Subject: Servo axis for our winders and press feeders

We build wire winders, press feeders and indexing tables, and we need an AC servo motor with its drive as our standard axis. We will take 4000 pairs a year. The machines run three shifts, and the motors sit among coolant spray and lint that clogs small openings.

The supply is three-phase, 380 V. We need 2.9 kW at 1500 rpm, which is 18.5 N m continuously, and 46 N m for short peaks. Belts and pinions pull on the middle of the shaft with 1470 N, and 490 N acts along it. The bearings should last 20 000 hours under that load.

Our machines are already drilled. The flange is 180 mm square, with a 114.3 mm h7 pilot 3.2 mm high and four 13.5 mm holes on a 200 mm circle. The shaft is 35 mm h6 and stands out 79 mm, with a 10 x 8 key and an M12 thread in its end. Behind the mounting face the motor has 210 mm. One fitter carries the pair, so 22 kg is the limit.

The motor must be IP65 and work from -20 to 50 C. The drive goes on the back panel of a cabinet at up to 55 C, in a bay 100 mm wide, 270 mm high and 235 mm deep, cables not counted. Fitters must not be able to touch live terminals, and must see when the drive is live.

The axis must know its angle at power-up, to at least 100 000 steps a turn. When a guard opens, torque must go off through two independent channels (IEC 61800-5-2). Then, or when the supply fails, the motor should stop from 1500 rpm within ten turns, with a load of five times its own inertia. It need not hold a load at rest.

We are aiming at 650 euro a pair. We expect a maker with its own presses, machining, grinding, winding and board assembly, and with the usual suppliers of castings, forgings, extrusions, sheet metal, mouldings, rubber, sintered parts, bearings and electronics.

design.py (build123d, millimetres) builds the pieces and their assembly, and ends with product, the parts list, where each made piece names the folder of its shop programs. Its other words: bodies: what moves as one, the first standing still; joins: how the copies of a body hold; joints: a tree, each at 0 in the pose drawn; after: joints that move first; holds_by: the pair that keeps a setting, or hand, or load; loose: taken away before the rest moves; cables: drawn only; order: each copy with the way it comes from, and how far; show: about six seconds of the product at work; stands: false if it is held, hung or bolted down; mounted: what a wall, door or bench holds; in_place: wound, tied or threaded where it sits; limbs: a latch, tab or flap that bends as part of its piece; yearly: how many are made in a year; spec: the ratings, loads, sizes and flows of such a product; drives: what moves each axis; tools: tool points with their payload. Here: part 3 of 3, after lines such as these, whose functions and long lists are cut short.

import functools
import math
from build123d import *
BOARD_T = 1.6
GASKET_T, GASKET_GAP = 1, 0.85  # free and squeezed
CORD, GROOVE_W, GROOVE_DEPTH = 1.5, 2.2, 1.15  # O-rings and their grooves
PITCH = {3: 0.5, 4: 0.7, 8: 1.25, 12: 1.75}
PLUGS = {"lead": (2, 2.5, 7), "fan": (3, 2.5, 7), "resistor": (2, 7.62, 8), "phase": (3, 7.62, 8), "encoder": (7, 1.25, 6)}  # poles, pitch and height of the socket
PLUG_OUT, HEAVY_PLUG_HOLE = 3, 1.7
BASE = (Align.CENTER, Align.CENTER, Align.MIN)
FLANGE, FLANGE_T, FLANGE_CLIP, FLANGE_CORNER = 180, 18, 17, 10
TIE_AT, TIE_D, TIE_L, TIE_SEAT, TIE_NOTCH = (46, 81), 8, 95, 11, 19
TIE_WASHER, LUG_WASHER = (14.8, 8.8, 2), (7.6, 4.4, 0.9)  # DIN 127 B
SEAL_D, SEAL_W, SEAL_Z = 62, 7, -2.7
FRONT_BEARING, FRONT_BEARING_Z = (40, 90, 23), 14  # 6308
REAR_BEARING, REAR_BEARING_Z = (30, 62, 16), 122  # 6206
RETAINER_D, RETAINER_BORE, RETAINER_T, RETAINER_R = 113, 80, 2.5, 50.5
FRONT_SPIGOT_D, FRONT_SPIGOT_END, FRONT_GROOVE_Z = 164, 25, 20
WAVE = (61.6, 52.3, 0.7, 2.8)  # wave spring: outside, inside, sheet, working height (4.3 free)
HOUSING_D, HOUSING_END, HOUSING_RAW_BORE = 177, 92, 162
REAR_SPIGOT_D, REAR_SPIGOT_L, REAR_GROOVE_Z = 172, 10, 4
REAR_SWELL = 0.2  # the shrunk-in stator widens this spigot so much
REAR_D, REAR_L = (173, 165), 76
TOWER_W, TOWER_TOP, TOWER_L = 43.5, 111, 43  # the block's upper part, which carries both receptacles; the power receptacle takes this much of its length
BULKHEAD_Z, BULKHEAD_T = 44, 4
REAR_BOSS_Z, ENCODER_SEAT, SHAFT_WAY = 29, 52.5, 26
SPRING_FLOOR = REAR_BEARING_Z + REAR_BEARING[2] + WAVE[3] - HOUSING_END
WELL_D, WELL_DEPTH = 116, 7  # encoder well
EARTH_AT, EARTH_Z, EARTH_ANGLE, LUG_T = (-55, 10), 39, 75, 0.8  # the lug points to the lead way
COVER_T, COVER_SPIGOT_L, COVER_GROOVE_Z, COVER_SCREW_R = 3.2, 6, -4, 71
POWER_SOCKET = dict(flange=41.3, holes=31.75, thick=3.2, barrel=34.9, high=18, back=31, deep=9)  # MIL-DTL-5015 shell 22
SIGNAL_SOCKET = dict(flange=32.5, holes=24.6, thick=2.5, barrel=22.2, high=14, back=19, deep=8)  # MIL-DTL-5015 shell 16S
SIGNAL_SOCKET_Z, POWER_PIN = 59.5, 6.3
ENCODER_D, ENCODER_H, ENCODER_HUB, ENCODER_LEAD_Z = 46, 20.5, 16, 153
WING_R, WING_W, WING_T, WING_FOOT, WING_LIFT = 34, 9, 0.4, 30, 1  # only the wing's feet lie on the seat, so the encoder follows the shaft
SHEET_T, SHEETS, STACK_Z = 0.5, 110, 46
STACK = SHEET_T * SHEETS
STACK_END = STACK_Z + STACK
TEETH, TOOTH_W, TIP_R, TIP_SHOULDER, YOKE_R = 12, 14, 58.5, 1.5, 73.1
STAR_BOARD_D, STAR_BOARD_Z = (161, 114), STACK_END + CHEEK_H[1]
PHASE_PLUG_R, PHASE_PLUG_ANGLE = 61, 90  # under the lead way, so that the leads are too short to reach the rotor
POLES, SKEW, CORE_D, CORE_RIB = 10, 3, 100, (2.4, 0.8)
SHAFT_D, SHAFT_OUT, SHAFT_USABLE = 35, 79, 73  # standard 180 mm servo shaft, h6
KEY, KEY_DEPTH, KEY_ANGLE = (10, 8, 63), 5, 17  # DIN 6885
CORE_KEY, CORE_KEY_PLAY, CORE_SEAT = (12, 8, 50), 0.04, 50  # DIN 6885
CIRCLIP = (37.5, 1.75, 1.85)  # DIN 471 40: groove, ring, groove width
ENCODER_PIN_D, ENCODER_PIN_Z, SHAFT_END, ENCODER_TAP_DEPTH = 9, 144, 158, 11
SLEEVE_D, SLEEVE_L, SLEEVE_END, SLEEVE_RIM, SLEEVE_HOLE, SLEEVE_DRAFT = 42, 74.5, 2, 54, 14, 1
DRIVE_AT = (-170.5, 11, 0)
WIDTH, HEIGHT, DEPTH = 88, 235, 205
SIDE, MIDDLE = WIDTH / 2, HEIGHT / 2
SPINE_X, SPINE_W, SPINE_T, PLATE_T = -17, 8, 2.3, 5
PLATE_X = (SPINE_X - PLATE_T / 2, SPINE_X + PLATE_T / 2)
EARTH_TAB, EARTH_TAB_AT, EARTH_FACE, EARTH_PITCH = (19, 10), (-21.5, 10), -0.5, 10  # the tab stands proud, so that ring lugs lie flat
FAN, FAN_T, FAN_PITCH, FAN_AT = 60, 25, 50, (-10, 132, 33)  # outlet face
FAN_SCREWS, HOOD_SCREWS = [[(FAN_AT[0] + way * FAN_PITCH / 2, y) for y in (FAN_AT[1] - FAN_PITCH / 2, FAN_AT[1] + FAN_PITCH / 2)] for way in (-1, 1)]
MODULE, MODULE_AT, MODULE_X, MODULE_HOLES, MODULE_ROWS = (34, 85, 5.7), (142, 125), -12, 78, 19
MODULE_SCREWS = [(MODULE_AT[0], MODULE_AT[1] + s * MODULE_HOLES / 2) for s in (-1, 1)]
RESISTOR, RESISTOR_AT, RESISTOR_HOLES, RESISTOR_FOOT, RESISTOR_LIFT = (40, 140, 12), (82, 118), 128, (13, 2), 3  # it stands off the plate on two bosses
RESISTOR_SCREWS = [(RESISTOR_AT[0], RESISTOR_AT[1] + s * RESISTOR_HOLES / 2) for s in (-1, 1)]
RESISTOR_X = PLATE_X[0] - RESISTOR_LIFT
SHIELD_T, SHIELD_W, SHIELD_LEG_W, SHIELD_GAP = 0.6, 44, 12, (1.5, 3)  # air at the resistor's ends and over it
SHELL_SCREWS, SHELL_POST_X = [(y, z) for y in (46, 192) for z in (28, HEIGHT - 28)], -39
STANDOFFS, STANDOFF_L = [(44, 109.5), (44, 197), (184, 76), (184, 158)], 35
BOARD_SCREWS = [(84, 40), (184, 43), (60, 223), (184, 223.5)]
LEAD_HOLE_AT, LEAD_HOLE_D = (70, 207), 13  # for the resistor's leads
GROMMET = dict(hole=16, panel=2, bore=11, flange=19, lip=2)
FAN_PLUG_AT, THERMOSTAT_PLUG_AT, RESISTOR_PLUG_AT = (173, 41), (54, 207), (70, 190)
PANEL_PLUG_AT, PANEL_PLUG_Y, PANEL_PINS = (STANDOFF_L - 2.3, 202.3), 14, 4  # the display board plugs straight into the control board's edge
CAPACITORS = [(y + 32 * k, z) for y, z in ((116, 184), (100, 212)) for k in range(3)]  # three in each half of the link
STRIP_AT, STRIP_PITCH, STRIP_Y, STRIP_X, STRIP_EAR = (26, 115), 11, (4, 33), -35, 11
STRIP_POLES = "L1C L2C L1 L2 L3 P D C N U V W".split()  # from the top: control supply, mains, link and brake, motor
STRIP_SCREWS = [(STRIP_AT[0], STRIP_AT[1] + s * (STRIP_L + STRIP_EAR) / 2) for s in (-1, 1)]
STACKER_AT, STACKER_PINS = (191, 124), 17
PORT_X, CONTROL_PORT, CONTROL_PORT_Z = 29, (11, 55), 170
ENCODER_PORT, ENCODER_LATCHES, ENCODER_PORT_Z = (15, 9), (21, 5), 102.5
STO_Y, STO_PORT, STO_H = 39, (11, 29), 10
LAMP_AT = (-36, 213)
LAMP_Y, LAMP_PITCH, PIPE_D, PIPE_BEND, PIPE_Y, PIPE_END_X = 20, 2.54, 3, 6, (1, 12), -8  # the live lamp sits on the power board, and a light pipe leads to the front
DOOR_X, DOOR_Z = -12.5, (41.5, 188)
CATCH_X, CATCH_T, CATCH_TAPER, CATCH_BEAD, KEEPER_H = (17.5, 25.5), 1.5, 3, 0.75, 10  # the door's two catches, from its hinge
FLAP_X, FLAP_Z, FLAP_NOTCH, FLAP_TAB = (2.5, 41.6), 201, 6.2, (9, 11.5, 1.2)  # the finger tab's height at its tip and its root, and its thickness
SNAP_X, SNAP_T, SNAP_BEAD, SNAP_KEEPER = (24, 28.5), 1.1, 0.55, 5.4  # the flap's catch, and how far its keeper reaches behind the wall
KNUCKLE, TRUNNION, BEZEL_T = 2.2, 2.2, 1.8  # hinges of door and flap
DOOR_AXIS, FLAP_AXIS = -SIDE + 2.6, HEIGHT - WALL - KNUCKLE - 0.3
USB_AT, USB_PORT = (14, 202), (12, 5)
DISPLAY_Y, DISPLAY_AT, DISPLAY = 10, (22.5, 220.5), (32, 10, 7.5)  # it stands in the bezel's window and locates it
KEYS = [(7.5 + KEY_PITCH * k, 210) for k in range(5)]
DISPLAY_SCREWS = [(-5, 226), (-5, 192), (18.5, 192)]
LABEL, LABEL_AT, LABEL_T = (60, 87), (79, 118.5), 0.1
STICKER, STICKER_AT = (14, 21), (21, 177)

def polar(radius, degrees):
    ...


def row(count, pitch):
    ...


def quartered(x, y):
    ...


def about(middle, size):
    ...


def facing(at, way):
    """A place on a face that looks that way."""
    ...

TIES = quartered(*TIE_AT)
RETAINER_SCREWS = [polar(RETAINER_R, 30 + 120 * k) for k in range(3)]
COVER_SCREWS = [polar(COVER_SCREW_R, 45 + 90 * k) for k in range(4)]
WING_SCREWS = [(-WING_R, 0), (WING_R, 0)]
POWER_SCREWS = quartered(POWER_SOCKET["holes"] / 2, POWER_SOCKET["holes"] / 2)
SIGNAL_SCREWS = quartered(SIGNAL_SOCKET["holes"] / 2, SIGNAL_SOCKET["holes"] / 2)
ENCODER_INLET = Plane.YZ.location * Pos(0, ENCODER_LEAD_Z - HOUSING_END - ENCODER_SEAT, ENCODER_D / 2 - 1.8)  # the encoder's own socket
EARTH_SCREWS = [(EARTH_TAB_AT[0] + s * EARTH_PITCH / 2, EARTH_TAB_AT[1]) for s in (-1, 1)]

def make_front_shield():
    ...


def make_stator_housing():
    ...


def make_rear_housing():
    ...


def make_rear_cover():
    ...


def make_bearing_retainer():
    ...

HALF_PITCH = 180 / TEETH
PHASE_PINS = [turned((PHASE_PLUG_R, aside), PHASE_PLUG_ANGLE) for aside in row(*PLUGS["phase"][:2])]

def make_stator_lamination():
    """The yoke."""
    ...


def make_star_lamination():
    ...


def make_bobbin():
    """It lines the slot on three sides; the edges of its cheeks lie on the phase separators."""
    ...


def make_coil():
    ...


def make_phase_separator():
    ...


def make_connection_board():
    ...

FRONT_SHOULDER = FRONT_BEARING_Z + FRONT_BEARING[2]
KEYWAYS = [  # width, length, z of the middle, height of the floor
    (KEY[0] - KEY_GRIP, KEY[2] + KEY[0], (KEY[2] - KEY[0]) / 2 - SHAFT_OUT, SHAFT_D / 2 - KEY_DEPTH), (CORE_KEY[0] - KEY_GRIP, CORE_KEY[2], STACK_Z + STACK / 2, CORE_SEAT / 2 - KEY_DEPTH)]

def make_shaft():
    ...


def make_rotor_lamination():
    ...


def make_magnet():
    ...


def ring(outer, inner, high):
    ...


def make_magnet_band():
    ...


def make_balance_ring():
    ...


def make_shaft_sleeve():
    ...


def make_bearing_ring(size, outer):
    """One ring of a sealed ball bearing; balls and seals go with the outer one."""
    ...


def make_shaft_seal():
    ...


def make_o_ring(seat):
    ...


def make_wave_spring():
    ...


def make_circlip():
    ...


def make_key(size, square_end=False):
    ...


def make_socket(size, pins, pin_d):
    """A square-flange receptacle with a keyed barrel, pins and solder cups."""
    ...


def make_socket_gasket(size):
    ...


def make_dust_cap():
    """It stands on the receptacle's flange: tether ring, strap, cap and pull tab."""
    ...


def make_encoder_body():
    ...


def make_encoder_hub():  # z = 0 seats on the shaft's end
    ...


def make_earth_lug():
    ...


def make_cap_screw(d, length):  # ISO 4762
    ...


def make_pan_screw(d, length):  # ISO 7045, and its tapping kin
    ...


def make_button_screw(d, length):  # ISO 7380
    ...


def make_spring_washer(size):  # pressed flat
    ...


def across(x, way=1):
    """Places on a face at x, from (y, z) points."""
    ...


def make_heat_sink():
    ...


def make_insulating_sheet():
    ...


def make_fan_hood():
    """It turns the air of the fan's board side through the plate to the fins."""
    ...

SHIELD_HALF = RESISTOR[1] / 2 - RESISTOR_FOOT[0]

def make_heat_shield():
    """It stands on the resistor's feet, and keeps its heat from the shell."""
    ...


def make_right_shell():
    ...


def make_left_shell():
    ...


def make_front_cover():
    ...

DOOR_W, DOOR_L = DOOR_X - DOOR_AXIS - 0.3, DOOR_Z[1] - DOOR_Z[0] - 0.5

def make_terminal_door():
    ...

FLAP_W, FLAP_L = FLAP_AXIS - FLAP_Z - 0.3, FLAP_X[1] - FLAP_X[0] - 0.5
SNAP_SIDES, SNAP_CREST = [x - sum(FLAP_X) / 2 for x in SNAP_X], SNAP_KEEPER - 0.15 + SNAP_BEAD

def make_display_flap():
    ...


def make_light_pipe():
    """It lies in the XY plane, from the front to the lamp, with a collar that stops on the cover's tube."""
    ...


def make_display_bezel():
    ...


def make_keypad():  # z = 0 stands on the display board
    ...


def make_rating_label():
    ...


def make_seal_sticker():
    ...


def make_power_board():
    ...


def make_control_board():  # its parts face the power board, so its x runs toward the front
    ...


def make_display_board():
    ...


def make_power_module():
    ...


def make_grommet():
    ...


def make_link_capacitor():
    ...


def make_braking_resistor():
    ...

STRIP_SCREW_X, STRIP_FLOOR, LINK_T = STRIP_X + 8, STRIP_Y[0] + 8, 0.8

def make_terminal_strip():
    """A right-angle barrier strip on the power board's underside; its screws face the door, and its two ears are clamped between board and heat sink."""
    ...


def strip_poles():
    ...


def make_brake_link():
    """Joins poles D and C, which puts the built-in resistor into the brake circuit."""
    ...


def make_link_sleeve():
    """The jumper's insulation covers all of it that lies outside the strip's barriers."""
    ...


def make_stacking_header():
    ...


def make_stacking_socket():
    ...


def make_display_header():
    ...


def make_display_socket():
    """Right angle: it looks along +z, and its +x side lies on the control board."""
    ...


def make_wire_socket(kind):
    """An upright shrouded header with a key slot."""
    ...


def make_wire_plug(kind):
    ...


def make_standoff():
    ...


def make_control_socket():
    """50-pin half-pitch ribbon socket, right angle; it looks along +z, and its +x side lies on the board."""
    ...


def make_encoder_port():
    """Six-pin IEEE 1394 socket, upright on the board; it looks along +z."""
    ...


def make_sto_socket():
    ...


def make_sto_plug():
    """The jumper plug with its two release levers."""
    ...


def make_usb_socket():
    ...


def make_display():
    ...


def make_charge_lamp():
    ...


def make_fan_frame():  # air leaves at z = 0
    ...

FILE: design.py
def make_fan_rotor():
    low, high, tip = 3.4, FAN_T - 0.5, FAN / 2 - 2.3
    with BuildPart() as blade:
        for r, lean, half in ((14.9, 48, 12.8), (tip + 2, 28, 20)):
            with BuildSketch(Plane((r, 0, (low + high) / 2), (0, *polar(1, lean)), (1, 0, 0))):
                with BuildLine():
                    ThreePointArc((-half, 0), (0, half / 7 + 0.9), (half, 0))
                    ThreePointArc((half, 0), (0, half / 7), (-half, 0))
                make_face()
        loft()
        with Locations((0, 0, low)):
            Cylinder(tip, high - low, align=BASE, mode=Mode.INTERSECT)
    with BuildPart() as rotor:
        with Locations((0, 0, low)):
            Cylinder(15.5, high - low, align=BASE)
        with PolarLocations(0, 7):
            add(blade.part)
        Cylinder(1.53, FAN_T - 4.9, align=BASE, mode=Mode.SUBTRACT)
    return rotor.part


# ---------------------------------------------------------------- places
MOTOR = Plane((0, 0, FLANGE / 2), (-1, 0, 0), (0, 1, 0)).location
ROTOR = MOTOR * Rot(0, 0, KEY_ANGLE)
REAR = MOTOR * Pos(0, 0, HOUSING_END)
COVER = REAR * Pos(0, 0, REAR_L)
TOWER = REAR * Plane((0, TOWER_TOP, TOWER_L / 2), (1, 0, 0), (0, 1, 0)).location
SIGNAL = TOWER * Pos(0, TOWER_L / 2 - SIGNAL_SOCKET_Z)  # the encoder socket's place, behind the power socket
SQUEEZE = (GASKET_GAP - GASKET_T) / 2
DRIVE = Pos(*DRIVE_AT)
POWER = DRIVE * Plane.YZ.location  # the power board's top face
CONTROL = DRIVE * Plane((STANDOFF_L, 0, 0), (0, -1, 0), (-1, 0, 0)).location  # the control board's top face
PANEL = DRIVE * Plane.XZ.offset(-DISPLAY_Y).location  # the display board's top face
OVER = Rot(0, 180, 0)
PLUG_PLACES = {"lead": POWER * Pos(*THERMOSTAT_PLUG_AT), "fan": POWER * Pos(*FAN_PLUG_AT), "resistor": POWER * Pos(*RESISTOR_PLUG_AT),
               "phase": MOTOR * Pos(*PHASE_PINS[1], STAR_BOARD_Z + BOARD_T) * Rot(0, 0, PHASE_PLUG_ANGLE + 90), "encoder": REAR * Pos(0, 0, ENCODER_SEAT) * ENCODER_INLET}
LINK = DRIVE * Pos(STRIP_SCREW_X, STRIP_FLOOR, STRIP_AT[1] + strip_poles()["D"] - STRIP_PITCH / 2) * Plane.XZ.location
TOOTH_TURNS = [Rot(0, 0, 2 * HALF_PITCH * k) for k in range(TEETH)]
MAGNET_ANGLES = [90 + way * SKEW / 2 + 360 * k / POLES for way in (1, -1) for k in range(POLES)]


def keyed(way):
    _, _, middle, floor = KEYWAYS[way]
    return ROTOR * Plane((0, floor, middle + (KEY[0] / 2 if way == 0 else 0)), (0, 0, 1), (0, 1, 0)).location


def rotor_sheet(k):
    """The second half of the stack is turned over."""
    return ROTOR * Pos(0, 0, STACK_Z + k * SHEET_T) * (Pos(0, 0, SHEET_T) * OVER if k >= SHEETS // 2 else Location())


if __name__ == "__main__":
    stator_lamination, star_lamination, rotor_lamination = make_stator_lamination(), make_star_lamination(), make_rotor_lamination()
    bobbin, coil, separator, lug_washer = make_bobbin(), make_coil(), make_phase_separator(), make_spring_washer(LUG_WASHER)
    magnet, balance_ring, capacitor, standoff, spring_washer = make_magnet(), make_balance_ring(), make_link_capacitor(), make_standoff(), make_spring_washer(TIE_WASHER)
    tie_screw, cover_screw, retainer_screw, long_screw = make_cap_screw(TIE_D, TIE_L), make_cap_screw(4, 12), make_button_screw(4, 10), make_pan_screw(3, 20)
    screw_m3, screw_m4, module_screw, fan_screw, display_screw = make_pan_screw(3, 8), make_pan_screw(4, 8), make_pan_screw(4, 12), make_button_screw(4, 35), make_pan_screw(2.2, 6.5)
    wing_screw, socket_screw, hood_screw, earth_washer = make_pan_screw(3, 6), make_pan_screw(3, 10), make_pan_screw(4.2, 32), ring(9, 4.3, 0.8)
    assembly = Compound(children=[
        MOTOR * make_front_shield(),  # Front shield-1
        MOTOR * Pos(0, 0, FLANGE_T) * make_stator_housing(),  # Stator housing-1
        REAR * make_rear_housing(),  # Rear housing-1
        COVER * make_rear_cover(),  # Rear cover-1
        *[MOTOR * Pos(x, y, TIE_SEAT) * OVER * spring_washer for x, y in TIES],  # Spring washer
        *[MOTOR * Pos(x, y, TIE_SEAT - TIE_WASHER[2]) * OVER * tie_screw for x, y in TIES],  # Tie screw
        *[COVER * Pos(x, y, COVER_T) * cover_screw for x, y in COVER_SCREWS],  # Cover screw
        MOTOR * Pos(0, 0, FRONT_GROOVE_Z + GROOVE_W / 2) * make_o_ring(FRONT_SPIGOT_D),  # Front O-ring-1
        REAR * Pos(0, 0, REAR_GROOVE_Z + GROOVE_W / 2) * make_o_ring(REAR_SPIGOT_D - REAR_SWELL / 2),  # Rear O-ring-1
        COVER * Pos(0, 0, COVER_GROOVE_Z + GROOVE_W / 2) * make_o_ring(WELL_D),  # Cover O-ring-1
        MOTOR * Pos(0, 0, SEAL_Z) * make_shaft_seal(),  # Shaft seal-1
        MOTOR * Pos(0, 0, FRONT_BEARING_Z) * make_bearing_ring(FRONT_BEARING, True),  # Front bearing outer ring-1
        ROTOR * Pos(0, 0, FRONT_BEARING_Z) * make_bearing_ring(FRONT_BEARING, False),  # Front bearing inner ring-1
        MOTOR * Pos(0, 0, REAR_BEARING_Z) * make_bearing_ring(REAR_BEARING, True),  # Rear bearing outer ring-1
        ROTOR * Pos(0, 0, REAR_BEARING_Z) * make_bearing_ring(REAR_BEARING, False),  # Rear bearing inner ring-1
        MOTOR * Pos(0, 0, FRONT_SHOULDER) * make_bearing_retainer(),  # Bearing retainer-1
        *[MOTOR * Pos(x, y, FRONT_SHOULDER + RETAINER_T) * retainer_screw for x, y in RETAINER_SCREWS],  # Thread-locked retainer screw
        REAR * Pos(0, 0, SPRING_FLOOR - WAVE[3]) * make_wave_spring(),  # Wave spring-1
        *[MOTOR * Pos(0, 0, STACK_Z + k * SHEET_T) * stator_lamination for k in range(SHEETS)],  # Stator lamination
        *[MOTOR * Pos(0, 0, STACK_Z + k * SHEET_T) * star_lamination for k in range(SHEETS)],  # Star lamination
        *[MOTOR * turn * Pos(0, 0, STACK_Z + STACK / 2) * bobbin for turn in TOOTH_TURNS],  # Bobbin
        *[MOTOR * turn * Rot(0, 0, HALF_PITCH) * Pos(0, 0, STACK_Z + STACK / 2) * separator for turn in TOOTH_TURNS],  # Phase separator
        *[MOTOR * turn * Pos(0, 0, STACK_Z + STACK / 2) * coil for turn in TOOTH_TURNS],  # Stator coil
        MOTOR * Pos(0, 0, STAR_BOARD_Z) * make_connection_board(),  # Connection board-1
        PLUG_PLACES["phase"] * make_wire_socket("phase"),  # Phase socket-1
        PLUG_PLACES["phase"] * make_wire_plug("phase"),  # Phase plug-1
        ROTOR * make_shaft(),  # Shaft-1
        keyed(0) * make_key(KEY, square_end=True),  # Shaft key-1
        keyed(1) * make_key(CORE_KEY),  # Core key-1
        ROTOR * Pos(0, 0, FRONT_BEARING_Z - CIRCLIP[1]) * make_circlip(),  # Circlip-1
        *[rotor_sheet(k) * rotor_lamination for k in range(SHEETS)],  # Rotor lamination
        *[ROTOR * Rot(0, 0, angle) * Pos(0, 0, STACK_Z + 0.05 + k // POLES * STACK / 2) * magnet for k, angle in enumerate(MAGNET_ANGLES)],  # Rotor magnet
        ROTOR * Pos(0, 0, STACK_Z + 0.5) * make_magnet_band(),  # Magnet band-1
        ROTOR * Pos(0, 0, STACK_Z) * OVER * balance_ring,  # Balance ring-1
        ROTOR * Pos(0, 0, STACK_END) * balance_ring,  # Balance ring-2
        ROTOR * Pos(0, 0, -SHAFT_OUT - SLEEVE_END) * make_shaft_sleeve(),  # Shaft sleeve-1
        REAR * Pos(0, 0, ENCODER_SEAT) * make_encoder_body(),  # Encoder body-1
        PLUG_PLACES["encoder"] * make_wire_plug("encoder"),  # Encoder plug-1
        ROTOR * Pos(0, 0, SHAFT_END) * make_encoder_hub(),  # Encoder hub-1
        ROTOR * Pos(0, 0, SHAFT_END + 3) * cover_screw,  # Encoder screw-1
        *[REAR * Pos(x, y, ENCODER_SEAT + WING_T) * wing_screw for x, y in WING_SCREWS],  # Wing screw
        SIGNAL * Pos(0, 0, SQUEEZE) * make_socket_gasket(SIGNAL_SOCKET),  # Encoder socket gasket-1
        SIGNAL * Pos(0, 0, GASKET_GAP) * make_socket(SIGNAL_SOCKET, [(0, 0)] + [polar(5, 60 * k) for k in range(6)], 1.6),  # Encoder socket-1
        *[SIGNAL * Pos(x, y, GASKET_GAP + SIGNAL_SOCKET["thick"]) * screw_m3 for x, y in SIGNAL_SCREWS],  # Encoder socket screw

        TOWER * Pos(0, 0, SQUEEZE) * make_socket_gasket(POWER_SOCKET),  # Power socket gasket-1
        TOWER * Pos(0, 0, GASKET_GAP) * make_socket(POWER_SOCKET, quartered(POWER_PIN, POWER_PIN), 3.6),  # Power socket-1
        *[TOWER * Pos(x, y, GASKET_GAP + POWER_SOCKET["thick"]) * socket_screw for x, y in POWER_SCREWS],  # Power socket screw
        TOWER * Pos(0, 0, GASKET_GAP + POWER_SOCKET["thick"]) * make_dust_cap(),  # Dust cap-1
        REAR * Pos(*EARTH_AT, EARTH_Z) * Rot(0, 0, EARTH_ANGLE) * Rot(180, 0, 0) * make_earth_lug(),  # Earth lug-1
        REAR * Pos(*EARTH_AT, EARTH_Z - LUG_T) * OVER * lug_washer,  # Lug washer-1
        REAR * Pos(*EARTH_AT, EARTH_Z - LUG_T - LUG_WASHER[2]) * OVER * screw_m4,  # Earth screw-1
        DRIVE * make_heat_sink(),  # Heat sink-1
        DRIVE * make_left_shell(),  # Left shell-1
        DRIVE * make_right_shell(),  # Right shell-1
        DRIVE * make_front_cover(),  # Front cover-1
        DRIVE * Pos(DOOR_AXIS, KNUCKLE, sum(DOOR_Z) / 2) * make_terminal_door(),  # Terminal door-1
        DRIVE * Pos(sum(FLAP_X) / 2, KNUCKLE, FLAP_AXIS) * Rot(0, 90, 0) * make_display_flap(),  # Display flap-1
        DRIVE * make_display_bezel(),  # Display bezel-1
        *[DRIVE * place * screw_m3 for place in across(SHELL_POST_X - 2, -1)(SHELL_SCREWS)],  # Shell screw
        *[DRIVE * facing((x, EARTH_FACE, z), (0, -1, 0)) * earth_washer for x, z in EARTH_SCREWS],  # Earth washer
        *[DRIVE * facing((x, EARTH_FACE - 0.8, z), (0, -1, 0)) * lug_washer for x, z in EARTH_SCREWS],  # Lug washer
        *[DRIVE * facing((x, EARTH_FACE - 0.8 - LUG_WASHER[2], z), (0, -1, 0)) * screw_m4 for x, z in EARTH_SCREWS],  # Earth screw
        DRIVE * Pos(*FAN_AT) * OVER * make_fan_frame(),  # Fan frame-1
        DRIVE * Pos(*FAN_AT) * OVER * make_fan_rotor(),  # Fan rotor-1
        *[DRIVE * Pos(x, y, FAN_AT[2] - FAN_T) * OVER * fan_screw for x, y in FAN_SCREWS],  # Fan screw
        DRIVE * Pos(*FAN_AT) * make_fan_hood(),  # Fan hood-1
        *[DRIVE * Pos(x, y, FAN_AT[2] - FAN_T) * OVER * hood_screw for x, y in HOOD_SCREWS],  # Hood screw
        POWER * Pos(*RESISTOR_AT, RESISTOR_X) * OVER * make_braking_resistor(),  # Braking resistor-1
        POWER * Pos(*RESISTOR_AT, RESISTOR_X - RESISTOR_FOOT[1]) * OVER * make_heat_shield(),  # Heat shield-1
        *[DRIVE * place * screw_m4 for place in across(RESISTOR_X - RESISTOR_FOOT[1] - SHIELD_T, -1)(RESISTOR_SCREWS)],  # Resistor screw
        POWER * Pos(0, 0, PLATE_X[1]) * make_insulating_sheet(),  # Insulating sheet-1
        POWER * Pos(*LEAD_HOLE_AT, SPINE_X + GROMMET["panel"] / 2) * make_grommet(),  # Lead grommet-1
        POWER * Pos(0, 0, -BOARD_T) * make_power_board(),  # Power board-1
        POWER * Pos(*MODULE_AT, MODULE_X) * make_power_module(),  # Power module-1
        *[POWER * Pos(y, z, MODULE_X + MODULE[2]) * module_screw for y, z in MODULE_SCREWS],  # Module screw
        *[POWER * Pos(y, z) * capacitor for y, z in CAPACITORS],  # Link capacitor
        DRIVE * Pos(0, 0, STRIP_AT[1]) * make_terminal_strip(),  # Terminal strip-1
        *[POWER * Pos(y, z) * long_screw for y, z in STRIP_SCREWS],  # Strip screw
        LINK * make_brake_link(),  # Brake link-1
        LINK * make_link_sleeve(),  # Link sleeve-1
        *[DRIVE * facing((STRIP_SCREW_X, STRIP_FLOOR - LINK_T * (pole in ("D", "C")), STRIP_AT[1] + z), (0, -1, 0)) * screw_m4 for pole, z in strip_poles().items()],  # Terminal screw
        POWER * Pos(*STACKER_AT) * make_stacking_header(),  # Stacking header-1
        *[POWER * Pos(y, z) * screw_m3 for y, z in BOARD_SCREWS],  # Board screw
        *[POWER * Pos(y, z) * standoff for y, z in STANDOFFS],  # Standoff
        CONTROL * Pos(0, 0, -BOARD_T) * make_control_board(),  # Control board-1
        *[POWER * Pos(y, z, STANDOFF_L + BOARD_T) * screw_m3 for y, z in STANDOFFS],  # Board screw
        CONTROL * Pos(-STACKER_AT[0], STACKER_AT[1]) * make_stacking_socket(),  # Stacking socket-1
        DRIVE * Pos(PORT_X, 0, CONTROL_PORT_Z) * Plane.XZ.location * make_control_socket(),  # Control socket-1
        DRIVE * Pos(PORT_X, 0, ENCODER_PORT_Z) * Plane.XZ.location * make_encoder_port(),  # Encoder port-1
        DRIVE * Pos(PORT_X, STO_Y, HEIGHT) * make_sto_socket(),  # STO socket-1
        DRIVE * Pos(PORT_X, STO_Y, HEIGHT) * make_sto_plug(),  # STO plug-1
        PANEL * Pos(0, 0, -BOARD_T) * make_display_board(),  # Display board-1
        PANEL * Pos(*DISPLAY_AT) * make_display(),  # Display-1
        PANEL * Pos(*KEYS[2]) * make_keypad(),  # Keypad-1
        PANEL * Pos(*USB_AT) * make_usb_socket(),  # USB socket-1
        *[PANEL * Pos(x, z, -BOARD_T) * OVER * display_screw for x, z in DISPLAY_SCREWS],  # Display screw
        PANEL * Pos(*PANEL_PLUG_AT, -BOARD_T) * OVER * make_display_header(),  # Display header-1
        PANEL * Pos(*PANEL_PLUG_AT, DISPLAY_Y - PANEL_PLUG_Y) * make_display_socket(),  # Display socket-1
        POWER * Pos(LAMP_Y, LAMP_AT[1], -BOARD_T) * Rot(0, 0, 90) * OVER * make_charge_lamp(),  # Charge lamp-1
        DRIVE * Pos(LAMP_AT[0], 0, LAMP_AT[1]) * make_light_pipe(),  # Light pipe-1
        PLUG_PLACES["lead"] * make_wire_socket("lead"),  # Lead socket-1
        PLUG_PLACES["lead"] * make_wire_plug("lead"),  # Lead plug-1
        PLUG_PLACES["fan"] * make_wire_socket("fan"),  # Fan socket-1
        PLUG_PLACES["fan"] * make_wire_plug("fan"),  # Fan plug-1
        PLUG_PLACES["resistor"] * make_wire_socket("resistor"),  # Resistor socket-1
        PLUG_PLACES["resistor"] * make_wire_plug("resistor"),  # Resistor plug-1
        POWER * Pos(*LABEL_AT, SIDE) * make_rating_label(),  # Rating label-1
        POWER * Pos(*STICKER_AT, SIDE) * make_seal_sticker(),  # Seal sticker-1
    ])


# ---------------------------------------------------------------- product
FORWARD, BACK, UP, DOWN, LEFT, RIGHT = [0, -1, 0], [0, 1, 0], [0, 0, 1], [0, 0, -1], [-1, 0, 0], [1, 0, 0]


def copies(name, last, first=1):
    return [f"{name}-{k}" for k in range(first, last + 1)]


def put(names, way=None, travel=40):
    step = {"put": [names] if isinstance(names, str) else names}
    return {**step, "from": way, "travel": travel} if way else step


def stacked(sheets):
    return [put(sheets[0]), *[put(sheet, BACK, 5) for sheet in sheets[1:]]]


def in_motor(x, y, z):
    return [-x, z, FLANGE / 2 + y]


def in_drive(x, y, z):
    return [DRIVE_AT[0] + x, DRIVE_AT[1] + y, z]


def outward(degrees):
    x, y = polar(1, degrees)
    return [-x, 0, y]


def made(folder, material, finish, **more):
    return {"folder": folder, "material": material, "finish": finish, **more}


def bought(name, material, finish, grams, **more):
    return {"bought": name, "material": material, "finish": finish, "grams": grams, **more}


def thread(d, start, end, male=False):
    return {"male": male, "d": d, "pitch": PITCH[d], "from": list(start), "to": list(end)}


def motor_lead(d, colour, *points):
    return {"d": d, "finish": f"{colour} plastic", "through": [["frame", in_motor(*at), [-x, z, y]] for at, (x, y, z) in points]}


def lane(radius, angle, z, turn):
    """A point of a lead in the motor, and its heading, turned from straight outward."""
    return (*polar(radius, angle), z), (*polar(1, angle + turn), 0)


def drive_lead(d, colour, *points):
    return {"d": d, "finish": f"{colour} plastic", "through": [["frame", in_drive(*at), way] for at, way in points]}


def plug_top(kind):
    return PLUGS[kind][2] + PLUG_OUT


CASE, BLACK = "#55585e plastic", "#1d1d1c paint"
BEARING_6308, BEARING_6206 = "deep groove ball bearing 6308-2RS, 40 x 90 x 23", "deep groove ball bearing 6206-2RS, 30 x 62 x 16"
ENCODER, FAN_UNIT = "absolute encoder 17 bit, RS485, 5 V, 9 mm hub, with spring wing, socket and over-temperature flag", "brushless fan motor with impeller and tacho, 60 x 60 x 25, 24 V 3.6 W, 7000 rpm, 55 m3/h, 110 Pa"
JUMPER = "insulated terminal jumper, 2 poles at 11 mm, 1000 V 32 A"
YOKE_SHEETS, STAR_SHEETS, ROTOR_SHEETS = copies("Stator lamination", SHEETS), copies("Star lamination", SHEETS), copies("Rotor lamination", SHEETS)
BOBBINS, COILS, SEPARATORS, MAGNETS = copies("Bobbin", TEETH), copies("Stator coil", TEETH), copies("Phase separator", TEETH), copies("Rotor magnet", 2 * POLES)
LINK_CAPACITORS = copies("Link capacitor", len(CAPACITORS))
POWER_FITTINGS = [*LINK_CAPACITORS, "Stacking header-1", "Lead socket-1", "Fan socket-1", "Resistor socket-1"]
CUP_Y, CUP_Z = TOWER_TOP + GASKET_GAP - POWER_SOCKET["deep"] - 4, HOUSING_END + TOWER_L / 2
CATCHES_BENT, SNAP_BENT = {"upper catch": 5, "lower catch": 5}, {"flap catch": 6}
STAR_TOP = STAR_BOARD_Z + BOARD_T
EARTH_END = [a + b for a, b in zip(EARTH_AT, polar(12, EARTH_ANGLE))]
X, Y, Z = (1, 0, 0), (0, 1, 0), (0, 0, 1)
LOOP_Z, UPPER_Z = STAR_TOP + 4.5, HOUSING_END + BULKHEAD_Z - 2.2
PHASE_ENDS = [((*at, STAR_TOP + plug_top("phase")), Z) for at in PHASE_PINS]
RESISTOR_LEAD = (RESISTOR_X - RESISTOR[2] / 2, RESISTOR_AT[1] + SHIELD_HALF)
CUPS = {name: ((x * POWER_PIN, CUP_Y, CUP_Z + z * POWER_PIN), Y) for name, x, z in (("U", 1, 1), ("V", 1, -1), ("W", -1, 1), ("earth", -1, -1))}
SIGNAL_CUP = ((0, TOWER_TOP + GASKET_GAP - SIGNAL_SOCKET["deep"] - 4, HOUSING_END + SIGNAL_SOCKET_Z), Y)

product = {
    "name": "180 mm AC servo motor, 2.9 kW, with servo drive",
    "yearly": 4000,
    "pieces": {
        "Front shield": made("front_shield", "aluminium A380", "aluminium", inside=BLACK),
        "Stator housing": made("stator_housing", "aluminium 6063-T6", BLACK),
        "Rear housing": made("rear_housing", "aluminium A380", BLACK),
        "Rear cover": made("rear_cover", "aluminium A380", BLACK),
        "Bearing retainer": made("bearing_retainer", "steel DC01", "zinc steel"),
        "Stator lamination": made("stator_lamination", "electrical steel M400-50A", "steel"),
        "Star lamination": made("star_lamination", "electrical steel M400-50A", "steel"),  # one die would cut yoke, star and rotor sheet from one strip; each has its own
        "Bobbin": made("bobbin", "PPS-GF40", "#e8e2cf plastic"),  # for class F windings
        "Connection board": made("connection_board", "FR4", "green"),
        "Shaft": made("shaft", "alloy steel 42CrMo4", "bright steel"),
        "Rotor lamination": made("rotor_lamination", "electrical steel M400-50A", "steel"),
        "Balance ring": made("balance_ring", "aluminium 6061-T6", "aluminium"),
        "Shaft sleeve": made("shaft_sleeve", "LDPE", "black plastic"),
        "Heat sink": made("heat_sink", "aluminium A380", "aluminium"),
        "Fan hood": made("fan_hood", "PC-ABS V0", CASE),
        "Heat shield": made("heat_shield", "galvanised steel DX51D", "zinc steel"),
        "Left shell": made("left_shell", "PC-ABS V0", CASE),
        "Right shell": made("right_shell", "PC-ABS V0", CASE),
        "Front cover": made("front_cover", "PC-ABS V0", CASE),
        "Terminal door": made("terminal_door", "PC-ABS V0", CASE),
        "Display flap": made("display_flap", "PC V0", "black plastic"),  # smoked: the digits shine through
        "Display bezel": made("display_bezel", "PC-ABS V0", CASE),
        "Light pipe": made("light_pipe", "PC", "clear"),
        "Keypad": made("keypad", "silicone", "grey rubber"),
        "Insulating sheet": made("insulating_sheet", "PET", "white plastic"),
        "Rating label": made("rating_label", "PET", "#d8d8d8 plastic"),
        "Power board": made("power_board", "FR4", "green"),
        "Control board": made("control_board", "FR4", "green"),
        "Display board": made("display_board", "FR4", "green"),
        "Stator coil": bought("enamelled copper wire 1.1 mm, class H, 12.4 m wound to 72 turns", "copper", "copper", 106),
        "Phase separator": bought("aramid insulating paper 0.5, class H, slit to 18.5 x 79", "aramid paper", "#e6d9a8 plastic", 0.8),
        "Phase socket": bought("shrouded pin header, 3 poles at 7.62 mm, 1000 V 20 A, 150 C", "PA6", "white plastic", 2),
        "Phase plug": bought("keyed latching crimp plug, 3 poles at 7.62 mm, 1000 V 20 A, 150 C", "PA6", "white plastic", 2),
        "Encoder plug": bought("keyed latching crimp plug, 7 poles at 1.25 mm, 1 A", "PA6", "white plastic", 0.4),
        "Rotor magnet": bought("NdFeB arc magnet N38SH, crowned, 29 x 27.4 x 4.8", "NdFeB", "nickel", 23),
        "Magnet band": bought("resin-impregnated glass banding tape, wound to 0.4", "glass fibre", "#c9b36a plastic", 14),
        "Front bearing outer ring": bought(BEARING_6308, "bearing steel 100Cr6", "bright steel", 455),
        "Front bearing inner ring": bought(BEARING_6308, "bearing steel 100Cr6", "bright steel", 180),
        "Rear bearing outer ring": bought(BEARING_6206, "bearing steel 100Cr6", "bright steel", 140),
        "Rear bearing inner ring": bought(BEARING_6206, "bearing steel 100Cr6", "bright steel", 60),
        "Shaft seal": bought("rotary shaft seal 40 x 62 x 7, type AS, nbr", "rubber", "black rubber", 27),
        "Wave spring": bought("wave spring washer for bearing 6206, 61.6 x 52.3 x 0.7, 4.3 high free, 120 N at 2.8", "spring steel", "bright steel", 4.6),
        "Circlip": bought("shaft circlip DIN 471 40 x 1.75, groove 37.5 x 1.85", "spring steel", "blackened spring steel", 6, flexible=True),
        "Shaft key": bought("parallel key DIN6885 10 x 8 x 63, one round end, steel C45", "steel C45", "bright steel", 38),
        "Core key": bought("parallel key DIN6885 A 12 x 8 x 50, steel C45", "steel C45", "bright steel", 36),
        "Front O-ring": bought("O-ring 160 x 1.5, NBR 70", "rubber NBR", "black rubber", 1.1),
        "Rear O-ring": bought("O-ring 168 x 1.5, NBR 70", "rubber NBR", "black rubber", 1.2),
        "Cover O-ring": bought("O-ring 112 x 1.5, NBR 70", "rubber NBR", "black rubber", 0.8),
        "Encoder body": bought(ENCODER, "aluminium", "dark grey plastic", 60),
        "Encoder hub": bought(ENCODER, "stainless steel", "bright steel", 16),
        "Power socket": bought("circular receptacle MS3102A22-22P, 4 pins, 500 V 46 A", "aluminium", "#26271f paint", 58),
        "Power socket gasket": bought("flange gasket for shell size 22, 1 mm", "rubber CR", "black rubber", 1.2),
        "Encoder socket": bought("circular receptacle MS3102A16S-1P, 7 pins", "aluminium", "#26271f paint", 22),
        "Encoder socket gasket": bought("flange gasket for shell size 16S, 1 mm", "rubber CR", "black rubber", 0.9),
        "Dust cap": bought("tethered dust cap for shell size 22", "rubber", "black rubber", 11),
        "Earth lug": bought("crimp ring terminal M4, 1.5-2.5 mm2", "copper, tinned", "tin", 0.8),
        "Spring washer": bought("spring lock washer M8, DIN 127 B, 8.1 x 14.8 x 2", "zinc steel", "zinc steel", 1.6),
        "Lug washer": bought("spring lock washer M4, DIN 127 B, 4.1 x 7.6 x 0.9", "zinc steel", "zinc steel", 0.2),
        "Tie screw": {"bought": "ISO4762 M8x95", "finish": "nickel"},
        "Cover screw": {"bought": "ISO4762 M4x12"},  # this and the other small screws of motor and fan go in with thread lock
        "Encoder screw": {"bought": "ISO4762 M4x12"},
        "Thread-locked retainer screw": {"bought": "ISO7380 M4x10"},
        "Wing screw": {"bought": "ISO7045 M3x6"},
        "Encoder socket screw": {"bought": "ISO7045 M3x8"},
        "Power socket screw": {"bought": "ISO7045 M3x10", "finish": "blackened steel"},
        "Earth screw": {"bought": "ISO7045 M4x8", "finish": "zinc steel"},
        "Earth washer": {"bought": "ISO7089 M4", "finish": "zinc steel"},
        "Shell screw": {"bought": "ISO7045 M3x8"},
        "Board screw": {"bought": "ISO7045 M3x8"},
        "Fan screw": {"bought": "ISO7380 M4x35"},
        "Hood screw": {"bought": "TAPPING 4.2x32"},
        "Strip screw": {"bought": "ISO7045 M3x20"},
        "Resistor screw": {"bought": "ISO7045 M4x8"},
        "Module screw": {"bought": "ISO7045 M4x12"},
        "Terminal screw": {"bought": "ISO7045 M4x8"},
        "Display screw": {"bought": "TAPPING 2.2x6.5"},
        "Standoff": bought("male-female hexagon standoff M3 x 35 + 8, 5.5 across flats, brass", "brass", "brass", 7.8,
                           threads=[thread(3, (0, 0, 0), (0, 0, -8), True), thread(3, (0, 0, STANDOFF_L), (0, 0, STANDOFF_L - 8))]),
        "Fan frame": bought(FAN_UNIT, "pbt, glass-filled", "black plastic", 38),
        "Fan rotor": bought(FAN_UNIT, "pbt, glass-filled", "dark grey plastic", 26),
        "Braking resistor": bought("flat aluminium-clad braking resistor 50 ohm 80 W, 1000 V, with 150 C thermostat", "aluminium", "aluminium", 140),
        "Power module": bought("IGBT power module 1200 V 25 A with rectifier, brake chopper, gate drivers, short-circuit trip and temperature output", "epoxy", "black plastic", 42),
        "Link capacitor": bought("snap-in electrolytic capacitor 330 uF 450 V, 30 x 35, ripple 1.9 A at 120 Hz and 85 C", "aluminium", "black plastic", 36),
        "Terminal strip": bought("barrier terminal strip with mounting ears, 12 poles at 11 mm, right angle, 1000 V 32 A", "PBT", "black plastic", 125,
                                 threads=[thread(4, (STRIP_SCREW_X, STRIP_FLOOR, z), (STRIP_SCREW_X, STRIP_FLOOR + 10, z)) for z in strip_poles().values()]),
        "Brake link": bought(JUMPER, "brass", "nickel", 1.5),
        "Link sleeve": bought(JUMPER, "PA6", "black plastic", 0.3),
        "Stacking header": bought("stacking pin header 2 x 17, 2.54 mm", "brass", "black plastic", 5),
        "Stacking socket": bought("pin socket 2 x 17, 2.54 mm", "PBT", "black plastic", 2.5),
        "Control socket": bought("half-pitch ribbon socket, 50 pins, right angle", "zinc", "nickel", 16, inside="black plastic"),
        "Encoder port": bought("IEEE 1394 socket, 6 pins, upright", "steel", "nickel", 3, inside="black plastic"),
        "STO socket": bought("safety I/O socket, 8 pins, right angle", "PBT", "black plastic", 2.5),
        "STO plug": bought("safety I/O jumper plug, 8 pins, with release levers", "PBT", "black plastic", 3),
        "USB socket": bought("USB-C socket, 16 pins, upright, 10 high", "stainless steel", "nickel", 1),
        "Display": bought("LED display, 5 digits of 7 segments, 6.4 mm, red", "epoxy", "black plastic", 3),
        "Lead socket": bought("shrouded pin header, 2 poles at 2.5 mm, 3 A", "PA6", "white plastic", 0.3),
        "Lead plug": bought("keyed crimp plug, 2 poles at 2.5 mm, 3 A", "PA6", "white plastic", 0.3),
        "Fan socket": bought("shrouded pin header, 3 poles at 2.5 mm, 3 A", "PA6", "white plastic", 0.4),
        "Fan plug": bought("keyed crimp plug, 3 poles at 2.5 mm, 3 A", "PA6", "white plastic", 0.4),
        "Resistor socket": bought("shrouded pin header, 2 poles at 7.62 mm, 1000 V 20 A", "PA6", "white plastic", 1.4),
        "Resistor plug": bought("keyed latching crimp plug, 2 poles at 7.62 mm, 1000 V 20 A", "PA6", "white plastic", 1.4),
        "Display socket": bought("pin socket 2 x 4, 2 mm, right angle", "PBT", "black plastic", 0.5),
        "Display header": bought("pin header 2 x 4, 2 mm", "brass", "black plastic", 0.3),
        "Lead grommet": bought("rubber grommet for a 16 mm hole, 16 x 11, 2 mm panel", "rubber", "black rubber", 1.2, flexible=True),
        "Charge lamp": {"bought": "LED 3", "finish": "#501010 plastic"},
        "Seal sticker": bought("tamper seal sticker, oval 14 x 21", "PET", "#8fd0cf plastic", 0.04),
    },
    "bodies": {
        "frame": ["Stator housing-1"],
        "rotor": ["Shaft-1", "Shaft key-1", "Core key-1", "Circlip-1", "Front bearing inner ring-1", "Rear bearing inner ring-1", "Magnet band-1", "Encoder hub-1", "Encoder screw-1",
                  *copies("Balance ring", 2), *ROTOR_SHEETS, *MAGNETS],
        "sleeve": ["Shaft sleeve-1"],
        "fan": ["Fan rotor-1"],
        "door": ["Terminal door-1"],
        "flap": ["Display flap-1"],
    },
    "joins": [
        *[[a, b, "glue"] for stack in (YOKE_SHEETS, STAR_SHEETS, ROTOR_SHEETS) for a, b in zip(stack, stack[1:])],  # the sheets stack up in the die, and their varnish is baked
        *[[sheet, "Stator housing-1", "press"] for sheet in YOKE_SHEETS],  # shrunk in, with the housing at 160 C
        *[[star, yoke, "press"] for star, yoke in zip(STAR_SHEETS, YOKE_SHEETS)],
        *[[sheet, "Shaft-1", "press"] for sheet in ROTOR_SHEETS],
        *[[name, STAR_SHEETS[0], "glue"] for name in BOBBINS],  # impregnating resin; bobbins and magnets are bonded to every sheet they touch
        *[[name, BOBBINS[(k + side) % TEETH], "glue"] for k, name in enumerate(SEPARATORS) for side in (0, 1)],
        *[[name, bobbin, "tie"] for name, bobbin in zip(COILS, BOBBINS)],
        *[[name, "Connection board-1", "solder"] for name in (*COILS, "Phase socket-1")],
        *[[name, ROTOR_SHEETS[(1 + 2 * (k // POLES)) * SHEETS // 4], "glue"] for k, name in enumerate(MAGNETS)],
        *[["Magnet band-1", name, "glue"] for name in MAGNETS],
        *[[name, "Shaft-1", "press"] for name in ("Balance ring-1", "Balance ring-2", "Front bearing inner ring-1", "Rear bearing inner ring-1", "Shaft key-1", "Core key-1")],
        ["Shaft seal-1", "Front shield-1", "press"],
        ["Dust cap-1", "Power socket-1", "press"],
        ["Right shell-1", "Heat sink-1", "snap"], ["Front cover-1", "Left shell-1", "snap"], ["Front cover-1", "Right shell-1", "snap"], ["Lead grommet-1", "Heat sink-1", "snap"],
        ["Insulating sheet-1", "Heat sink-1", "glue"], ["Rating label-1", "Right shell-1", "glue"], ["Seal sticker-1", "Right shell-1", "glue"], ["Light pipe-1", "Front cover-1", "glue"],
        *[[name, "Power board-1", "solder"] for name in ("Power module-1", "Terminal strip-1", "Charge lamp-1", *POWER_FITTINGS)],
        *[[name, "Power board-1", "glue"] for name in LINK_CAPACITORS],  # a bead of silicone takes their weight off the pins
        *[[name, "Control board-1", "solder"] for name in ("Stacking socket-1", "Control socket-1", "Encoder port-1", "STO socket-1", "Display socket-1")],
        *[[name, "Display board-1", "solder"] for name in ("Display-1", "USB socket-1", "Display header-1")],
        *[[f"{kind} plug-1", f"{kind} socket-1", "press"] for kind in ("STO", "Lead", "Fan", "Resistor", "Phase")],  # contact springs and latches hold them
        ["Encoder plug-1", "Encoder body-1", "press"],
    ],
    "joints": [
        {"name": "shaft", "type": "hinge", "on": "frame", "moves": "rotor", "at": in_motor(0, 0, 0), "axis": FORWARD},
        {"name": "sleeve", "type": "slide", "on": "rotor", "moves": "sleeve", "at": in_motor(0, 0, -SHAFT_OUT), "axis": FORWARD, "range": [0, 100], "loose": True,
         "holds_by": ["Shaft sleeve-1", "Shaft-1"]},
        {"name": "fan", "type": "hinge", "on": "frame", "moves": "fan", "at": in_drive(*FAN_AT), "axis": DOWN},
        {"name": "door", "type": "hinge", "on": "frame", "moves": "door", "at": in_drive(DOOR_AXIS, KNUCKLE, MIDDLE), "axis": DOWN, "range": [0, 190],
         "holds_by": "hand", "after": CATCHES_BENT},  # it swings freely once past its catches, which the pull on the door itself bends
        {"name": "flap", "type": "hinge", "on": "frame", "moves": "flap", "at": in_drive(PORT_X, KNUCKLE, FLAP_AXIS), "axis": LEFT, "range": [0, 199],
         "holds_by": "hand", "after": SNAP_BENT},  # its catch keeps it shut, and lets go at a pull of about 8 N on the tab
    ],
    "limbs": [
        *[{"name": name, "of": "Terminal door-1", "box": [[CATCH_X[0] - 0.5, 0.1, way * DOOR_L / 2 - 2], [CATCH_X[1] + 0.5, 2 * KEEPER_H, way * DOOR_L / 2 + 2]],
           "at": in_drive(DOOR_AXIS + sum(CATCH_X) / 2, KNUCKLE, (sum(DOOR_Z) + way * (DOOR_L - CATCH_T)) / 2), "axis": [-way, 0, 0], "range": [0, angle]} for (name, angle), way in zip(CATCHES_BENT.items(), (1, -1))],
        {"name": "flap catch", "of": "Display flap-1", "box": [[FLAP_W - 2, 0.1, SNAP_SIDES[0] - 0.5], [FLAP_W + 2, 2 * SNAP_KEEPER, SNAP_SIDES[1] + 0.5]],
         "at": in_drive(sum(SNAP_X) / 2, KNUCKLE, FLAP_AXIS - FLAP_W + SNAP_T / 2), "axis": RIGHT, "range": [0, SNAP_BENT["flap catch"]]},
    ],
    "drives": [
        {"joint": "shaft", "by": ["Stator coil-1", "Rotor magnet-1"], "rated": 18.5, "peak": 46, "speed": 9000, "brake": False},
        {"joint": "fan", "by": ["Fan frame-1", "Fan rotor-1"], "rated": 0.002, "peak": 0.004, "speed": 42000},
    ],
    "tools": [{"on": "Shaft-1", "at": in_motor(0, 0, -SHAFT_OUT / 2), "payload_kg": 150}],  # 1470 N across the shaft
    # Mains, 3 x 380 V 8 A, comes through the cabinet's breaker and contactor to L1, L2 and L3: rectified in the power module to the link, 540 V 6 A, 750 V while braking.
    # Link: 495 uF in three strings, which share its 7.7 A of ripple. A thermistor charges it, and a 16 A relay then shorts that.
    # Control supply, 380 V on L1C and L2C, ahead of the contactor: through a 1 A fuse to an isolated 24 V 0.6 A (fan, dynamic brake relay); from that 5 V 1 A (control, display,
    # encoder) and, isolated again, 15 V 80 mA (gate drivers, soft-start relay).
    # Motor, 6.2 A rated and 15.5 A peak: power module, poles U V W, the user's cable, power socket, phase leads, phase plug, connection board, coils.
    # Over-current: a shunt in the bridge's return trips the module at 42 A, and comparators on the three phase sensors stop the pulses at 27 A.
    # Heat: the controller reads the module's temperature, the fan's tacho, the resistor's thermostat and the encoder's flag, and works out the winding's from its current.
    # Earth: the supply's and the motor cable's cores go to the two screws in the heat sink; in the motor, from the power socket to a screw of its own.
    # Encoder, 5 V 0.1 A and RS485: control board, encoder port, the user's cable, encoder socket, encoder lead, encoder plug.
    # Fan, 24 V 0.15 A: low-side switch on the power board, three leads. Braking resistor, 15 A peak: chopper in the power module, two leads, and two for its thermostat.
    # Stop: one channel of the STO socket frees the upper gate signals and the other the lower, each through its own buffer; the jumper plug feeds both as delivered.
    # There is no holding brake. The dynamic brake relay drops when either channel opens or the supply fails, and closes the phases through two resistors of 15 ohm and 25 W.
    # Display and keys, 5 V 0.1 A: display header. Charge lamp, 2 mA from the link, and 2 mA through a diode from the control supply: it is lit while either is live.
    # The motor's leads are soldered to its two sockets on the bench. The phase leads are long enough to be plugged in while the rear housing stands 60 mm off
    "cables": [
        *[motor_lead(2.2, colour, end, ((way * 15, 58, UPPER_Z), (way, -0.3, 0)), ((way * 27, 66, UPPER_Z - 2), (0, 0.95, -0.3)), ((way * 18, 75, UPPER_Z - 6), (-way * 0.9, 0.3, -0.3)), CUPS[phase])
          for colour, end, phase, way in zip(("red", "black"), PHASE_ENDS[::2], "UW", (1, -1))],
        motor_lead(2.2, "white", PHASE_ENDS[1], ((-4, 67, UPPER_Z), (-0.5, 0.85, 0)), ((-4, 76, LOOP_Z + 6), (0.5, 0.25, -0.8)), ((6, 78, LOOP_Z), (0.95, 0.2, -0.2)), ((13, 85, 115), (0.1, 0.7, -0.7)), CUPS["V"]),
        motor_lead(2.2, "green", ((*EARTH_END, HOUSING_END + EARTH_Z - 2), (*polar(1, EARTH_ANGLE), 0)), lane(70, 118, LOOP_Z, -70), ((-10, 81, LOOP_Z - 1), (0.5, 0.8, -0.35)), CUPS["earth"]),
        motor_lead(3, "grey", ((ENCODER_INLET.position.X + plug_top("encoder"), 0, ENCODER_LEAD_Z), X), lane(46, 30, ENCODER_LEAD_Z, 90),
                   ((3, WELL_D / 2, ENCODER_LEAD_Z), (-0.3, 0.95, 0)), SIGNAL_CUP),
        *[drive_lead(1.2, colour, ((FAN_AT[0] + FAN / 2, FAN_AT[1] + 18 + aside, FAN_AT[2] - 2), RIGHT), ((30, 161.5 + aside, 36), [0, 0.92, 0.4]), ((plug_top("fan"), FAN_PLUG_AT[0] + aside, FAN_PLUG_AT[1]), LEFT))
          for colour, aside in zip(("red", "black", "yellow"), row(*PLUGS["fan"][:2]))],
        *[drive_lead(2.2, "white", ((RESISTOR_LEAD[0], y, RESISTOR_LEAD[1]), UP), ((RESISTOR_LEAD[0], y, 198), UP), ((PLATE_X[0], y, LEAD_HOLE_AT[1]), RIGHT), ((12, y, LEAD_HOLE_AT[1]), RIGHT), ((20.5, y, 198.5), DOWN),
                     ((plug_top("resistor"), y, RESISTOR_PLUG_AT[1]), LEFT)) for y in about(RESISTOR_PLUG_AT[0], PLUGS["resistor"][1])],
        *[drive_lead(1.2, "blue", ((RESISTOR_LEAD[0], LEAD_HOLE_AT[0] + aside, RESISTOR_LEAD[1]), UP), ((RESISTOR_LEAD[0], LEAD_HOLE_AT[0] + aside, 201), UP), ((PLATE_X[0], LEAD_HOLE_AT[0] + aside, 210), RIGHT),
                     ((10, LEAD_HOLE_AT[0] + aside, 210), RIGHT), ((18 + aside, 62, 209), FORWARD), ((plug_top("lead"), THERMOSTAT_PLUG_AT[0] - aside, THERMOSTAT_PLUG_AT[1]), LEFT)) for aside in row(*PLUGS["lead"][:2])],
    ],
    "order": [
        {"group": "yoke", "steps": stacked(YOKE_SHEETS)}, {"group": "star", "steps": stacked(STAR_SHEETS)}, {"group": "core", "steps": stacked(ROTOR_SHEETS)},
        *[{"group": f"pole {k}", "steps": [put(bobbin), {"put": [coil], "in_place": "wound"}]} for k, (bobbin, coil) in enumerate(zip(BOBBINS, COILS), 1)],  # in layers, on a spindle
        {"group": "stator", "steps": [
            put("@star"), *[put(f"@pole {k + 1}", outward(2 * HALF_PITCH * k), 20) for k in range(TEETH)], put("@yoke", FORWARD, 75), put(SEPARATORS, FORWARD, 85),
            put("Connection board-1", BACK, 10), put("Phase socket-1", BACK, 10)]},
        {"group": "rotor", "steps": [
            put("Shaft-1"), put("Balance ring-2", BACK, 70), put("Core key-1", outward(90 + KEY_ANGLE), 15), put("@core", FORWARD, 190), put("Balance ring-1", FORWARD, 140),
            *[put(name, outward(angle + KEY_ANGLE), 10) for name, angle in zip(MAGNETS, MAGNET_ANGLES)], {"put": ["Magnet band-1"], "in_place": "wound"},
            put(["Rear bearing inner ring-1", "Rear bearing outer ring-1"], BACK, 50)]},

        {"group": "drive end", "steps": [
            put("Front shield-1"), put(["Front bearing inner ring-1", "Front bearing outer ring-1"], BACK, 30), put("Bearing retainer-1", BACK, 10), put(copies("Thread-locked retainer screw", 3), BACK, 15),
            put("Front O-ring-1", BACK, 25), put("@rotor", BACK, 130), put("Circlip-1", FORWARD, 100), put("Shaft seal-1", FORWARD, 90)]},
        {"group": "rear end", "steps": [
            put("Rear housing-1"), put("Power socket gasket-1", UP, 10), put("Power socket-1", UP, 20), put(copies("Power socket screw", 4), UP, 25),
            put("Encoder socket gasket-1", UP, 10), put("Encoder socket-1", UP, 20), put(copies("Encoder socket screw", 4), UP, 25),
            put("Earth lug-1", FORWARD, 50), put("Lug washer-1", FORWARD, 50), put("Earth screw-1", FORWARD, 55), put("Wave spring-1", FORWARD, 55)]},  # grease keeps the spring in its seat
        {"group": "cover", "steps": [
            put("Rear cover-1"), put("Cover O-ring-1", FORWARD, 10)]},
        {"group": "motor", "steps": [
            put("Stator housing-1"), put("@stator", BACK, 80), put("Rear O-ring-1", BACK, 35), put("@drive end", FORWARD, 150), put("Phase plug-1", BACK, 10), put("@rear end", BACK, 75),
            put(copies("Spring washer", 4), FORWARD, 20), put(copies("Tie screw", 4), FORWARD, 120), put("Dust cap-1", UP, 25),
            put(["Encoder body-1", "Encoder hub-1"], BACK, 30), put("Encoder screw-1", BACK, 25), put(copies("Wing screw", 2), BACK, 35), put("Encoder plug-1", outward(0), 8),
            put("@cover", BACK, 20), put(copies("Cover screw", 4), BACK, 35), put("Shaft key-1", outward(90 + KEY_ANGLE), 10), put("Shaft sleeve-1", FORWARD, 80)]},
        {"group": "power stage", "steps": [put("Power board-1"), put(["Power module-1", "Terminal strip-1", "Charge lamp-1"], LEFT, 10), put(POWER_FITTINGS, RIGHT, 10)]},
        {"group": "control", "steps": [put("Control board-1"), put(["Stacking socket-1", "Control socket-1", "Encoder port-1", "STO socket-1", "Display socket-1"], LEFT, 10)]},
        {"group": "display", "steps": [put("Display board-1"), put(["Display-1", "USB socket-1"], FORWARD, 10), put("Display header-1", BACK, 10)]},
        {"group": "front", "steps": [
            put("Front cover-1"), put("Terminal door-1", BACK, 25), {"put": ["Display flap-1"], "path": [[0, 3.6, 0], [-2.3, 0, 0], [0, 20, 0]]},
            put("Display bezel-1", BACK, 25), put("Keypad-1", BACK, 25), put("@display", BACK, 25), put(copies("Display screw", 3), BACK, 15),
            put("Light pipe-1", BACK, 25)]},
        {"group": "blower", "steps": [put(["Fan frame-1", "Fan rotor-1"]), put("Fan hood-1", UP, 10), put(copies("Hood screw", 2), DOWN, 40)]},
        put("Heat sink-1"), put("Braking resistor-1", LEFT, 30), put("Heat shield-1", LEFT, 30), put(copies("Resistor screw", 2), LEFT, 35),
        put("Insulating sheet-1", RIGHT, 60), put("Lead grommet-1", RIGHT, 20), put("@blower", RIGHT, 90), put(copies("Fan screw", 2), DOWN, 40), put("@power stage", RIGHT, 85),  # with thermal paste under the module
        put(copies("Module screw", 2), RIGHT, 25), put(copies("Board screw", 4), RIGHT, 15), put(copies("Strip screw", 2), RIGHT, 25), put(copies("Standoff", 4), RIGHT, 15),
        put(["Lead plug-1", "Fan plug-1", "Resistor plug-1"], RIGHT, 15), put("@control", RIGHT, 25), put(copies("Board screw", 8, 5), RIGHT, 15),
        put(["Brake link-1", "Link sleeve-1"], FORWARD, 15), put(copies("Terminal screw", len(STRIP_POLES)), FORWARD, 20),
        put("Left shell-1", LEFT, 30), put(copies("Shell screw", 4), LEFT, 15), put("Right shell-1", RIGHT, 75), put("@front", FORWARD, 25),
        put("STO plug-1", UP, 20), put(copies("Earth washer", 2), FORWARD, 10), put(copies("Lug washer", 3, 2), FORWARD, 10), put(copies("Earth screw", 3, 2), FORWARD, 15), put(["Rating label-1", "Seal sticker-1"], RIGHT, 10),
        put("@motor", RIGHT, 20),
    ],
    "show": [
        {"move": CATCHES_BENT | SNAP_BENT, "seconds": 0.1}, {"move": {"flap": 195, "door": 120}, "seconds": 0.7}, {"move": {"flap": 0, "door": 0}, "seconds": 0.6},
        {"move": dict.fromkeys(CATCHES_BENT | SNAP_BENT, 0), "seconds": 0.1},
        {"move": {"shaft": 90, "fan": 720}, "seconds": 0.7}, {"move": {"shaft": -90, "fan": 1440}, "seconds": 0.8},
        {"move": {"shaft": 1080, "fan": 4320}, "seconds": 3, "steady": True},
    ],
    "stands": False,
    "mounted": ["Front shield-1", "Heat sink-1"],  # the motor by its flange, the drive on a cabinet's panel
    "spec": {
        "grams": 19000,
        "volts": 380, "watts": 2900, "rpm": 1500, "celsius": [-20, 50],  # the motor's, which is IP65; the drive is IP20, for 0 to 55 C in a cabinet
        "mates": [["Front shield-1", "PCD 200"], ["Shaft-1", "M12"]],
        "loads": [{"on": "Shaft-1", "newtons": 1470, "way": DOWN, "at": in_motor(0, 0, -SHAFT_OUT / 2)}, {"on": "Shaft-1", "newtons": 490, "way": BACK, "at": in_motor(0, 0, -SHAFT_OUT)},
                  {"joint": "shaft", "newton_metres": 46}],
    },
}
